**Flanged ball screw nut, 16 × 5**

**Who needs it and why**
- Builders of routers, small mills and handling axes. They buy screws separately and need a nut that bolts into a standard housing.

**Must fit**
- Screw: 16 mm, 5 mm lead, right hand, one start. Grooves for 3.175 mm balls on a 16.6 mm ball circle; crest 16 mm at most, root 13.35 mm, end journal 10 mm.
- Housing: DIN 69051 form B, size 16. Barrel 28 g6, in a through bore at least 30 mm long. Flange 48 × 10 mm, 40 mm over two flats, six 5.5 mm holes on a 38 mm circle. M6 grease port in the rim, 22.5° from the long centre line.

**Targets**
- Life: 1,000 km at 1 kN mean thrust.
- Crash load at standstill: 10 kN, either way.
- Speed: 12 m/min.
- Backlash: 0.05 mm at most on a master screw.
- Length: 50 mm at most.
- Mass: 0.25 kg at most, as shipped.

**Environment**
- Chips and wood dust behind a bellows, NLGI 2 grease, up to 60 °C. Separate guides take side loads.

**Delivery**
- Sold without the screw. No ball may escape in transit, and the customer moves the nut onto the screw by hand.
- Packed length: 120 mm at most.

**Volume and cost**
- 50,000 a year.
- Factory cost: €9 at most, packed.

**Our shop**
- A linear-motion maker with moulding, sheet metal, milling, heat treatment, extrusion, turning, forging, lapping and cylindrical grinding. We have no internal thread grinder. Outside suppliers offer thread grinding, castings, sintered and metal-injection parts, rubber, springs, bearings and fasteners.

# The design

Heights count from the flange's seat, z = 0, with the barrel towards +z. Angles count from the flange's long centre line.

**What the axis asks of the nut**

At 12 m/min the screw turns at 2,400 rpm. The balls roll at about half its surface speed: π × 16.6 mm × 40 /s ÷ 2 = 1.0 m/s. At 1 kN and an assumed 90% efficiency, the drive torque is 1,000 × 0.005 ÷ (2π × 0.9) = 0.88 N m. I size the nut for 12.6 kN static thrust, a quarter above the crash load.

**Getting the balls back inside a 28 mm barrel**

1. *Each circuit returns within one turn, through a deflector in the barrel wall.* The groove's root is at radius 9.92 and the barrel's surface at 13.99, so there are 4.07 mm of steel.
   - An axial return hole of 3.5 mm would leave 0.57 mm, shared between its two sides.
   - A return tube spanning several turns must pass over loaded balls that reach radius 9.9. With 1 mm of steel under it and a 4.5 mm tube, it ends at 15.4 and does not enter the housing.
   - A deflector only lifts a ball over the screw's crest and sets it back one lead.

2. *Three circuits.* I estimate 6.3 kN dynamic rating, still to be tested. That gives 6.3³ = 250 million turns at 1 kN, or 1,250 km.
   - Two circuits would have about 6.3 × (2/3)^0.86 = 4.4 kN, and roughly 440 km.
   - A fourth adds 8.1 mm and makes the nut 50.1 mm long, just over the limit.

3. *Seventeen balls a circuit.* They are spaced with 0.035 mm between neighbours, so a circuit keeps over 0.5 mm of free room. An eighteenth ball does not fit. About 290° of each turn carries load: 42 mm ÷ 3.21 mm = 13 balls, or 39 in the nut. At 12.6 kN each takes 323 N along the axis. I estimate 3,700 MPa at the contact with the screw, the higher of the two, to be tested, against the 4,200 MPa usually allowed.

4. *Windows at 85°, 310° and 175°.* Even steps of 585° along the track put the middle window opposite the outer two, which spreads the thrust round the screw. The track flares at each window, so a ball takes up load on a ramp.

**Play without a second nut**

5. *A single nut with a gothic-arch track.* Two nuts preloaded against each other would remove the play, but two of these are 84 mm long and have 0.34 kg of steel. The 0.05 mm allowance makes them unnecessary. The arch has a radius of 0.528 ball diameters, and balls are sorted within 0.01 mm.

6. *The track is lapped after hardening.* Bought-in thread grinding would be more accurate, but it adds an outside operation to every nut. The backlash allowance and the €9 aim favour a threaded lap in our own shop.

**Steel for the track, plastic for the rest**

7. *Body in 20MnCr5, case-hardened.* The track needs 58 to 62 HRC, while the thin ends with tapped holes should stay soft. A case-hardening steel allows both, with the ends stopped off. At the grinding relief, with the groove's root taken all round, the ring is π(13.4² − 9.92²) = 255 mm². At 12.6 kN the mean stress is 49 MPa.

8. *Deflectors in PA6-GF30.* They guide unloaded balls, so they need shape more than strength. At 150,000 a year, moulding suits the cost aim better than milled or metal-injection parts. The 3.5 mm channel lifts a ball 1.6 mm, which clears a 16 mm crest by 0.31 mm. Two ears sit in the empty groove beside the window and take the balls' outward push, so the glue does not have to.

**Keeping dust out and grease in**

9. *One acetal wiper for both ends.* A ridge follows the screw's groove with just over 0.2 mm of room, so it adds no rubbing drag. A rubber lip would seal better but drag on the screw. A cone-point M3 screw enters a single seat in the rim, which sets the ridge in phase with the groove. Both screws lie 1.35 mm from a land, so the same moulding, turned round, fits the other end.

10. *A slanted grease passage.* A 2 mm hole straight in from the port at z = −5 would reach z = −6 and break into the wiper recess, whose floor is at −5.7. Slanted 15°, it opens into the groove on the balls' side of the wiper.

**Shipping without a screw**

11. *A plastic tube takes the screw's place.* It is 13.2 mm outside, just under the screw's root, and 11.2 mm inside, to slip over the 10 mm journal. It is 95 mm long. A cable tie runs through it and back over the flange. The nut can slide 46 mm and still lies wholly on the tube at both ends.

**Making the pieces**

- **Body:** forged, because a 48 mm bar 42 mm long weighs 0.60 kg for 0.17 kg of finished steel. It is then turned, milled, drilled, hardened, lapped, ground and oiled. The track runs out into both recesses, so tool and lap pass through. The barrel has a relief 26.8 mm across for the grinding wheel.
- **Deflector:** injection moulded along the plug's axis. The channel opens towards the screw, with 1° of draft.
- **Wiper:** injection moulded along its axis. The ridge covers 300°, so the halves can part along its crest; a side pin forms the seat.
- **Tube:** extruded, sawn and deburred.
- **Bought:** 51 balls of 3.175 mm, M3 cone-point set screws 5 and 4 mm long with locking patch, and one 3.6 × 300 mm cable tie.

**Putting it together**

1. Wash the body, gauge the track and choose the ball size.
2. Degrease the windows. Bring each deflector in through the bore, push it out until its ears seat, and run glue in from outside.
3. Load the balls in grease, circuit by circuit, those in the return first. Check that none lies between circuits.
4. Push the tube in behind a tapered mandrel.
5. Fit the wipers, turn each seat under its tapped hole, and tighten the set screws lightly.
6. Try the nut on a master screw, wind it back onto the tube and fit the tie.

**Check against the brief**

| Target | Verdict |
|---|---|
| Screw and housing sizes | Met as drawn; 5 mm lead on a 16.6 mm ball circle, 17 mm bore over the 16 mm crest; barrel 27.986 mm, within g6; flange 48 × 10 mm, 40 mm over flats, six 5.5 mm holes on 38 mm, M6 port at 22.5° |
| 1,000 km at 1 kN | To be tested; estimate 1,250 km |
| 10 kN crash load | To be tested; sized for 12.6 kN |
| 12 m/min | To be tested; the returns decide it |
| Backlash 0.05 mm | To be tested; estimate 0.03 mm on a screw whose groove adds no play |
| Length 50 mm | Met, 42 mm |
| Mass 0.25 kg | Met, about 0.19 kg: 0.17 kg of steel, the rest balls, plastic and small parts |
| Packed length 120 mm | Met, about 101 mm over the tie |
| Balls kept in transit | Met as drawn at both ends of the slide: the gap round the tube is 1.9 mm against a 3.175 mm ball, and at least 6.7 mm of tube stays beyond the balls; drops to be tested |
| Moved over by hand | To be tested |
| Dust, grease and 60 °C | To be tested |
| €9 | Not costed, so pieces and lapping time must be priced before release; served by the forged blank, in-house lapping, moulded deflectors and the shared wiper |

**Weak spots**

- The nut goes on its screw, and the ratings and backlash hold, only once the track is lapped to size. A screw with a smaller ball circle has more play, and its returns knock.
- Only 0.87 mm of steel stays between the last window and the front recess, and 0.5 mm between the front set screw's hole and the barrel's end, thinning to 0.1 mm at the end's chamfer. That screw must be tightened lightly, and the barrel must still be made 1 mm longer, which leaves 1.5 mm there and a 43 mm nut.
- If a deflector's glue lets go, the plug can sink 0.15 mm and rub on the screw. The bond must be proved in grease at 60 °C, or the plug keyed into its window.
- A ball that sinks out of a return during transfer can catch on the first thread. Grease holds it up; if it catches, back off a quarter turn. Buyers have yet to be asked for a tapered first thread.
- The wipers have clearance, so fine dust can pass and they hold no pressure. If the dust test fails, they need a lip.
- The nut does not lock itself, so an upright axis needs a brake. Run off the screw without its tube, it spills its balls. The packing needs a leaflet with both warnings.

design.py (build123d, millimetres) builds the pieces and their assembly, and ends with product, the parts list, where each made piece names the folder of its shop programs. Its other words: bodies: what moves as one, the first standing still; joins: how the copies of a body hold; joints: a tree, each at 0 in the pose drawn; flexible: thin and springy; order: each copy with the way it comes from, and how far; show: about six seconds of the product at work; stands: false if it is held, hung or bolted down; hosted: borne by the machine named in part_of; bends: pressed aside as the other moves; part_of: the larger machine; in_place: wound, tied or threaded where it sits; yearly: how many are made in a year; spec: the ratings, loads, sizes and flows of such a product.

FILE: design.py
"""Flanged single ball screw nut 16 x 5, three circuits, on its shipping tube."""
from math import cos, radians, sin, sqrt, tan

from build123d import *


# The nut's axis is z, the flange's seat is z = 0, and angles count from the flange's long centre line.
# Mounting faces: ball nut 16, DIN 69051 form B
BARREL_D, BARREL_L = 28, 32
BARREL_FIT = 0.014  # under size: the middle of g6
FLANGE_D, FLANGE_T, FLATS = 48, 10, 40
LENGTH = FLANGE_T + BARREL_L
BOLT_D, BOLT_CIRCLE, BOLT_ANGLES = 5.5, 38, (-45, 0, 45, 135, 180, 225)
CHAMFER = 0.4
NECK_D, NECK_W, NECK_RAMP = 26.8, 1.2, 0.6  # relief for the grinding wheel
DISH_D, DISH_ANGLE = 31.6, 3  # its part in the seat is dished, as the lathe has no face-grooving tool
PORT_D, PORT_DEPTH, PORT_ANGLE = 6, 8, 22.5  # grease port M6 x 1
PORT_CORE, PORT_CORE_DEPTH = 5, 10
PASSAGE_D, PASSAGE_Z, PASSAGE_SLANT = 2, -6.3, 15  # aimed from the port's mouth past the wiper, into the groove
INDEX_D, INDEX_DEPTH, INDEX_TURN = 3, 2, 60  # blind hole this far round from the middle deflector

# Track for a ball screw 16 x 5, right hand, with a ball circle of 16.6 and a crest of 16 at most
# It is lapped after hardening, as the shop has no thread grinder
LEAD = 5
STATIC_RATING = 12600  # newtons of thrust; 6300 running
BALL_D = 3.175  # grade 25, sorted within 0.01 of this for 0.05 of backlash at most on a master screw
BALLS, BALL_GAP = 17, 0.035  # balls in a circuit, and the room between two
BALL_CIRCLE, BORE_D = 16.6, 17
ARCH_R, ARCH_OFFSET = 0.528 * BALL_D, 0.056  # gothic arch with 0.02 of axial play
TRACK_Z = 2.6  # where the groove crosses angle 0
EASE_R, EASE_OFFSET, EASE_TILT = 6, 2.5, 6  # the track flares to the return's size at each window, so that balls take up load on a ramp

# Deflectors: each sits on the land between two turns of the groove
WINDOW_D = 10
WINDOW_FIRST, WINDOW_STEP = 85, 585
WINDOW_TURNS = [WINDOW_FIRST + n * WINDOW_STEP for n in range(3)]  # even steps put the middle one opposite the others
INDEX_ANGLE = WINDOW_TURNS[1] + INDEX_TURN
PLUG_SUNK, PLUG_LEAD_IN = 0.6, 5  # the taper leaves a gap that takes the glue from outside
PLUG_D, PLUG_SEAT = 9.95, 12  # straight up to this height from the axis
LIP_D = 16.3  # the lips reach under the balls' centres and clear the screw's crest
EAR_REACH, EAR_DRAFT = 6.5, 3
MOUTH, LIFT = 25, 1.6  # the return spans this angle each way and lifts a ball over the screw's crest
CHANNEL_D, CHANNEL_DRAFT = 3.5, 1

# Wipers and their set screws
RECESS_D, RECESS_R = 22, 0.5
WIPER_D, WIPER_TEETH, NOTCH = 21.95, 48, 0.55
WIPER_BORE = 16.5
WIPER_L, WIPER_CHAMFER = 3.5, 0.35
RIDGE_R, RIDGE_ANGLE = 1.35, 300  # runs 0.2 clear of the screw's groove
SET_D, SET_KEY, SET_SOCKET, SET_TIP = 3, 1.5, 1.2, 0.5  # ISO 4027 M3, with a cone point of 90 degrees
SET_LONG, SET_SHORT = 5, 4  # in the flange, and in the barrel
SET_CONE = (SET_D - SET_TIP) / 2
SET_TIP_R, SET_BITE = 9.8, 0.04  # the point lies in a conical seat, which holds the wiper in and in phase with the track
SET_ANGLE, SET_Z = 90, (-7.3, 30)  # equally far from a land, so that one wiper fits both ends
SET_ABOVE = 1.6  # from the floor of its recess
FLOOR_Z = (SET_Z[0] + SET_ABOVE, SET_Z[1] - SET_ABOVE)
WIPER_Z = (FLOOR_Z[0] - WIPER_L / 2, FLOOR_Z[1] + WIPER_L / 2)
RIDGE_TURN = 360 * (WIPER_Z[0] - TRACK_Z) / LEAD  # where the groove passes a wiper's middle

# Packing
TUBE_D, TUBE_WALL = 13.2, 1  # just under the screw's root; slips over its end journal of 10
TUBE_BACK, TUBE_FRONT = -23, 72
TIE_W, TIE_T, TIE_PITCH, TIE_BEND = 3.6, 1.2, 0.8, 3  # cable tie 3.6 x 300
TIE_HEAD, TIE_HEAD_AT = (6.4, 6.2, 4.6), (1.5, 0, TUBE_FRONT + 1)
TIE_BOW, TIE_ANGLE = ((25, 28), (20.5, 49), (15, 62)), -16  # the strap's bow, and the loop's turn about the axis
TIE_TRAVEL = (-7, 39)  # how far the loop lets the nut go along the tube


def track_z(angle):
    """Height of the groove's middle, this many degrees along the track."""
    return TRACK_Z + LEAD * angle / 360


def land_z(angle):
    """Height of the land just above it."""
    return track_z(angle) + LEAD / 2


def dish_z(r):
    return (r - DISH_D / 2) * tan(radians(DISH_ANGLE))


def radial(angle, r, z):
    """A plane that faces outward from the nut's axis."""
    out = Vector(cos(radians(angle)), sin(radians(angle)))
    return Plane(out * r + Vector(0, 0, z), x_dir=(0, 0, 1), z_dir=out)


def passage():
    """The plane from which the grease passage is drilled; it faces outward."""
    return Plane(radial(PORT_ANGLE, FLANGE_D / 2, PASSAGE_Z).location * Rot(Y=-PASSAGE_SLANT))


def helical(section, start, end, z=0):
    """A section in the xz plane, swept between two angles along a right-hand helix that crosses angle 0 at z."""
    path = Edge.make_helix(LEAD, LEAD * (end - start) / 360, BALL_CIRCLE / 2)
    return Pos(Z=z + LEAD * start / 360) * Rot(Z=start) * Solid.sweep(section, path, is_frenet=True)


def round_section(radius):
    with BuildSketch(Plane.XZ) as section:
        with Locations((BALL_CIRCLE / 2, 0)):
            Circle(radius)
    return section.sketch.face()


def arch_section():
    centre = BALL_CIRCLE / 2 - ARCH_OFFSET
    side, apex = ARCH_R - ARCH_OFFSET, centre + sqrt(ARCH_R**2 - ARCH_OFFSET**2)
    with BuildSketch(Plane.XZ) as section:
        with BuildLine():
            RadiusArc((centre, side), (apex, 0), ARCH_R)
            RadiusArc((apex, 0), (centre, -side), ARCH_R)
            Line((centre, -side), (centre, side))
        make_face()
    return section.sketch.face()


def ball_path(angle):
    """A ball's centre, from a deflector on +x. In the return it leaves the track on a tangent, climbs the screw's crest and swings one lead back."""
    along = max(-1, min(angle / MOUTH, 1))
    lift, swing = LIFT * (1 - along**2) ** 2, along * (2 - abs(along))
    return Vector(BALL_CIRCLE / 2 + lift, 0, LEAD * (angle / 360 - swing / 2)).rotate(Axis.Z, angle)


def circuit(angle):
    """The place of a deflector and its balls."""
    return Pos(Z=land_z(angle)) * Rot(Z=angle)


def ease_axis(angle):
    """The axis of the two rings that flare the track's ends: shifted towards the window, and tilted to the helix."""
    return circuit(angle) * Pos(X=EASE_OFFSET) * Rot(X=EASE_TILT)


def ball_places():
    """The balls of one circuit, in pairs from its far side to the return; listed as they are loaded, the return first."""
    places, angle = [ball_path(180)], 180
    for _ in range(BALLS // 2):
        last = ball_path(angle)
        while (ball_path(angle) - last).length < BALL_D + BALL_GAP:
            angle -= 0.05
        places += [ball_path(angle), ball_path(angle).rotate(Axis.X, 180)]
    return places[::-1]


def make_nut_body():
    barrel, flange, recess, bore = (BARREL_D - BARREL_FIT) / 2, FLANGE_D / 2, RECESS_D / 2, BORE_D / 2
    neck, back = NECK_D / 2, -FLANGE_T
    groove = helical(arch_section(), 0, 360)
    with BuildPart() as body:
        with BuildSketch(Plane.XZ) as outline:
            Polygon((recess, back), (flange, back), (flange, 0), (DISH_D / 2, 0), (neck, dish_z(neck)), (neck, NECK_W - NECK_RAMP),
                    (barrel, NECK_W), (barrel, BARREL_L), (recess, BARREL_L), (recess, FLOOR_Z[1]),
                    (bore, FLOOR_Z[1]), (bore, FLOOR_Z[0]), (recess, FLOOR_Z[0]), align=None)
            chamfer([v for v in outline.vertices() if v.X == flange or (v.X, v.Y) == (barrel, BARREL_L)], CHAMFER)
            fillet([v for v in outline.vertices() if v.X == recess and back < v.Y < BARREL_L], RECESS_R)
            fillet([v for v in outline.vertices() if v.X == neck and v.Y < 0], RECESS_R)
        revolve(axis=Axis.Z)
        Box(2 * FLANGE_D, FLATS, 4 * BARREL_L, mode=Mode.INTERSECT)
        for turn in range(-3, 6):  # the groove runs out into both recesses
            add(groove.moved(Pos(Z=track_z(360 * turn))), mode=Mode.SUBTRACT)
        with Locations([Rot(Z=angle) * Pos(BOLT_CIRCLE / 2, 0) for angle in BOLT_ANGLES]):
            Hole(BOLT_D / 2)
        with BuildSketch(*[radial(angle, 0, land_z(angle)) for angle in WINDOW_TURNS]):
            Circle(WINDOW_D / 2)
        extrude(amount=BARREL_D, mode=Mode.SUBTRACT)
        with Locations([ease_axis(angle) * Pos(Z=side * LEAD / 2) for angle in WINDOW_TURNS for side in (-1, 1)]):
            Torus(EASE_R, CHANNEL_D / 2, rotation=(0, 0, 180), mode=Mode.SUBTRACT)
        with BuildSketch(*[radial(SET_ANGLE, bore, z) for z in SET_Z]):
            Circle(SET_D / 2)
        extrude(amount=FLATS / 2, mode=Mode.SUBTRACT)
        with BuildSketch(radial(INDEX_ANGLE, BARREL_D / 2, land_z(WINDOW_TURNS[1]))):
            Circle(INDEX_D / 2)
        extrude(amount=-INDEX_DEPTH, mode=Mode.SUBTRACT)
        for d, depth in (PORT_D, PORT_DEPTH), (PORT_CORE, PORT_CORE_DEPTH):
            with BuildSketch(radial(PORT_ANGLE, flange, back / 2)):
                Circle(d / 2)
            extrude(amount=-depth, mode=Mode.SUBTRACT)
        with BuildSketch(passage()):
            Circle(PASSAGE_D / 2)
        extrude(amount=-flange, mode=Mode.SUBTRACT)
    return body.part


def make_plug():
    """The deflector's outside: a round plug on +x, with two ears that lie in the idle groove."""
    ear = helical(round_section(BALL_D / 2), 0, 60, LEAD / 2)
    with BuildPart() as plug:
        add([ear, ear.rotate(Axis.X, 180)])
        with BuildSketch(Plane.YZ.offset(BORE_D / 4)):
            Circle(EAR_REACH)
        extrude(amount=BORE_D / 2, taper=EAR_DRAFT, mode=Mode.INTERSECT)
        with BuildSketch(Plane.YZ):
            Circle(PLUG_D / 2)
        extrude(amount=PLUG_SEAT)
        extrude(plug.faces().sort_by(Axis.X)[-1], amount=BARREL_D / 2 - PLUG_SEAT, taper=PLUG_LEAD_IN)
        Cylinder(BARREL_D / 2 - PLUG_SUNK, BARREL_L, mode=Mode.INTERSECT)
        Cylinder(LIP_D / 2, BARREL_L, mode=Mode.SUBTRACT)
    return plug.part


def channel():
    """The room for the balls in a deflector: an S that is open towards the screw, with its walls along the plug's axis."""
    half = CHANNEL_D / 2
    foot = half + CHANNEL_D * tan(radians(CHANNEL_DRAFT))
    centres = [ball_path(angle / 2) for angle in range(-120, 121)]  # the roof clears a ball at each of these
    stations = []
    for angle in range(-42, 43, 3):
        at, along = ball_path(angle), ball_path(angle + 0.1) - ball_path(angle - 0.1)
        roof = max(c.X + sqrt(rise) for c in centres if (rise := half**2 - (c.Y - at.Y) ** 2 - (c.Z - at.Z) ** 2) > 0)
        stations.append(Plane((roof - half, at.Y, at.Z), x_dir=(0, -along.Z, along.Y), z_dir=(0, along.Y, along.Z)))
    with BuildPart() as room:
        with BuildSketch(*stations):
            with BuildLine():
                ThreePointArc((half, 0), (0, half), (-half, 0))
                Polyline((-half, 0), (-foot, -CHANNEL_D), (foot, -CHANNEL_D), (half, 0))
            make_face()
        loft()
    return room.part


def make_deflector():
    plug, room = make_plug(), channel()
    with BuildPart() as deflector:
        add(plug)
        add(room, mode=Mode.SUBTRACT)
    return deflector.part


def wiper_seat():
    """The set screw's cone, on a pin that reaches out past the rim."""
    with BuildPart() as seat:
        with Locations(radial(SET_ANGLE, SET_TIP_R + SET_BITE, SET_Z[0] - WIPER_Z[0])):
            Cylinder(SET_D / 2, WIPER_D, align=(Align.CENTER, Align.CENTER, Align.MIN))
        chamfer(seat.edges().filter_by(GeomType.CIRCLE).sort_by_distance((0, 0, 0))[0], SET_CONE)
    return seat.part


def make_wiper():
    ridge, seat = Rot(Z=RIDGE_TURN) * helical(round_section(RIDGE_R), -RIDGE_ANGLE / 2, RIDGE_ANGLE / 2), wiper_seat()
    with BuildPart() as wiper:
        with BuildSketch():
            Circle(WIPER_D / 2)
            Circle(WIPER_BORE / 2, mode=Mode.SUBTRACT)
            with PolarLocations(WIPER_D / 2, WIPER_TEETH, start_angle=180 / WIPER_TEETH):
                RegularPolygon(NOTCH, 4, mode=Mode.SUBTRACT)
        extrude(amount=WIPER_L / 2, both=True)
        add(ridge)
        with BuildPart(mode=Mode.INTERSECT) as blank:  # trims the ridge; the chamfered side goes into the nut
            Cylinder(WIPER_D / 2 + WIPER_CHAMFER, WIPER_L)
            chamfer(blank.edges().sort_by(Axis.Z)[-1], 2 * WIPER_CHAMFER)
        add(seat, mode=Mode.SUBTRACT)
    return wiper.part


def make_shipping_tube():
    with BuildPart() as tube:
        with BuildSketch():
            Circle(TUBE_D / 2)
            Circle(TUBE_D / 2 - TUBE_WALL, mode=Mode.SUBTRACT)
        extrude(amount=TUBE_FRONT - TUBE_BACK)
    return tube.part


def make_ball():
    with BuildPart() as ball:
        Sphere(BALL_D / 2)
    return ball.part


def make_set_screw(length):
    with BuildPart() as screw:
        Cylinder(SET_D / 2, length, align=(Align.CENTER, Align.CENTER, Align.MAX))
        chamfer(screw.edges().sort_by(Axis.Z)[0], SET_CONE)
        with BuildSketch():
            RegularPolygon(SET_KEY / 2, 6, major_radius=False)
        extrude(amount=-SET_SOCKET, mode=Mode.SUBTRACT)
    return screw.part


def make_cable_tie():
    """Drawn snug through the tube and over the flange, so that the balls stay on the tube wherever the nut slides."""
    inside = sqrt((TUBE_D / 2 - TUBE_WALL) ** 2 - (TIE_W / 2) ** 2) - TIE_T / 2
    over, front, back = TIE_BOW[0][0], TUBE_FRONT + 2, TUBE_BACK - 2 * TIE_T
    head_x, _, head_z = TIE_HEAD_AT
    loop = FilletPolyline((head_x, head_z), (inside, TUBE_BACK + 10), (inside, back), (over, -FLANGE_T - TIE_T),  # behind the flange
                          *TIE_BOW, (TUBE_D / 2 + TIE_T, head_z), (head_x + 2 * TIE_T, head_z), radius=TIE_T).wire()
    tail = FilletPolyline((head_x - TIE_T, front), (-inside, front), (-inside, TUBE_FRONT - 10), radius=TIE_BEND).wire()
    with BuildPart() as tie:
        with BuildSketch(Plane.XZ):
            add([Face(run.offset_2d(TIE_T / 2)) for run in (loop, tail)])
            for n in range(3, 11):  # the ratchet's teeth, on the tail that is tucked into the tube
                at = n * TIE_PITCH / tail.length
                with Locations(tail @ at + (tail % at).rotate(Axis.Z, -90) * TIE_T / 2):
                    Circle(TIE_PITCH / 4, mode=Mode.SUBTRACT)
        extrude(amount=TIE_W / 2, both=True)
        with BuildPart() as head:  # solid, without its slot and pawl
            with Locations(TIE_HEAD_AT):
                Box(*TIE_HEAD)
            fillet(head.edges(), TIE_T)
    return tie.part


POSE = Pos(0, 0, FLATS / 2) * Rot(90, 0, 0)
CIRCUITS = [circuit(angle) for angle in WINDOW_TURNS]
BALL_PLACES = [at * Pos(place) for at in CIRCUITS for place in ball_places()]

if __name__ == "__main__":
    deflector, ball, wiper = make_deflector(), make_ball(), make_wiper()
    assembly = Compound(children=[
        POSE * make_nut_body(),  # Nut body-1
        *[POSE * at * deflector for at in CIRCUITS],  # Deflector
        *[POSE * place * ball for place in BALL_PLACES],  # Ball
        *[POSE * Pos(Z=z) * Rot(Y=flip) * wiper for z, flip in zip(WIPER_Z, (0, 180))],  # Wiper
        POSE * radial(SET_ANGLE, SET_TIP_R + SET_LONG, SET_Z[0]).location * make_set_screw(SET_LONG),  # Long set screw-1
        POSE * radial(SET_ANGLE, SET_TIP_R + SET_SHORT, SET_Z[1]).location * make_set_screw(SET_SHORT),  # Set screw-1
        POSE * Pos(Z=TUBE_BACK) * make_shipping_tube(),  # Shipping tube-1
        POSE * Rot(Z=TIE_ANGLE) * make_cable_tie(),  # Cable tie-1
    ])


def way(x, y, z):
    """A direction of the nut, in the product's frame."""
    return [x, -z, y]


def inward(place, distance):
    at = Vector(place.X, place.Y).normalized() * -distance
    return way(at.X, at.Y, 0)


def set_screw(length):
    return {"bought": f"cone point set screw ISO 4027 M3 x {length} with locking patch", "material": "steel", "finish": "blackened steel",
            "threads": [{"male": True, "d": SET_D, "pitch": 0.5, "from": [0, 0, 0], "to": [0, 0, SET_CONE - length]}]}


ball_names = [f"Ball-{n + 1}" for n in range(len(BALL_PLACES))]
product = {
    "name": "Flanged ball screw nut 16 x 5",
    "yearly": 50000,
    "part_of": "ball screw axis of a CNC machine",
    "stands": False,  # bolted into its machine
    "pieces": {
        "Nut body": {"folder": "nut_body", "material": "case-hardening steel 20MnCr5", "finish": "ground steel"},
        "Deflector": {"folder": "deflector", "material": "PA6-GF30", "finish": "#8f938c plastic"},
        "Wiper": {"folder": "wiper", "material": "acetal (POM)", "finish": "white plastic"},
        "Shipping tube": {"folder": "shipping_tube", "material": "PP", "finish": "black plastic"},
        "Ball": {"bought": "BALL 3.175"},
        "Long set screw": set_screw(SET_LONG),
        "Set screw": set_screw(SET_SHORT),
        "Cable tie": {"bought": "cable tie 3.6 x 300, nylon, 180 N", "material": "pa66", "finish": "natural white nylon", "grams": 1.38, "flexible": True},
    },
    "bodies": {
        "packing": ["Shipping tube-1", "Cable tie-1"],
        "nut": ["Nut body-1", "Deflector-1", "Deflector-2", "Deflector-3", "Wiper-1", "Wiper-2", "Long set screw-1", "Set screw-1", *ball_names],
    },
    "joins": [*[[f"Deflector-{n}", "Nut body-1", "glue"] for n in (1, 2, 3)],
              ["Cable tie-1", "Shipping tube-1", "tie"]],  # one loop through the tube, closed by its ratchet
    "joints": [{"name": "travel", "type": "screw", "on": "packing", "moves": "nut", "at": [0, 0, FLATS / 2], "axis": way(0, 0, 1), "pitch": LEAD,
                "range": [360 * end / LEAD for end in TIE_TRAVEL], "hosted": True}],
    "bends": [["Cable tie-1", "Nut body-1"]],
    "order": [
        {"put": ["Nut body-1"]},
        # the windows are degreased, and glue is run in from outside once the ears are seated
        *[{"put": [f"Deflector-{n + 1}"], "path": [inward(Vector(1, 0).rotate(Axis.Z, angle), 6.5), way(0, 0, 45)]} for n, angle in enumerate(WINDOW_TURNS)],
        # grease keeps the balls in the track and up in the returns; the tube goes in behind a tapered loading mandrel
        *[{"put": [name], "path": [inward(place.position, 6), way(0, 0, 45)]} for name, place in zip(ball_names, BALL_PLACES)],
        {"put": ["Shipping tube-1"], "from": way(0, 0, 1), "travel": 60},
        # each wiper is turned until its seat lies under the tapped hole
        {"put": ["Wiper-1"], "from": way(0, 0, -1), "travel": 20},
        {"put": ["Wiper-2"], "from": way(0, 0, 1), "travel": 50},
        {"put": ["Long set screw-1", "Set screw-1"], "from": way(0, 1, 0), "travel": 15},
        {"put": ["Cable tie-1"], "in_place": "tied"},
    ],
    "show": [{"move": {"travel": 5.5 * 360}, "seconds": 3}, {"move": {"travel": 0}, "seconds": 3}],
    "spec": {
        "mates": [["Nut body-1", "ball nut 16"], ["Nut body-1", "M6"]],
        "grams": 190,
        "loads": [{"on": "Nut body-1", "newtons": STATIC_RATING, "way": way(0, 0, 1)}],
        "flows": [{"of": "grease", "bar": 2, "bore": PASSAGE_D,
                   "in": list((POSE * radial(PORT_ANGLE, FLANGE_D / 2 - 1, -FLANGE_T / 2).location).position),
                   "out": list((POSE * passage().offset(BORE_D / 2 - FLANGE_D / 2 - 1.5).location).position)}],
    },
}
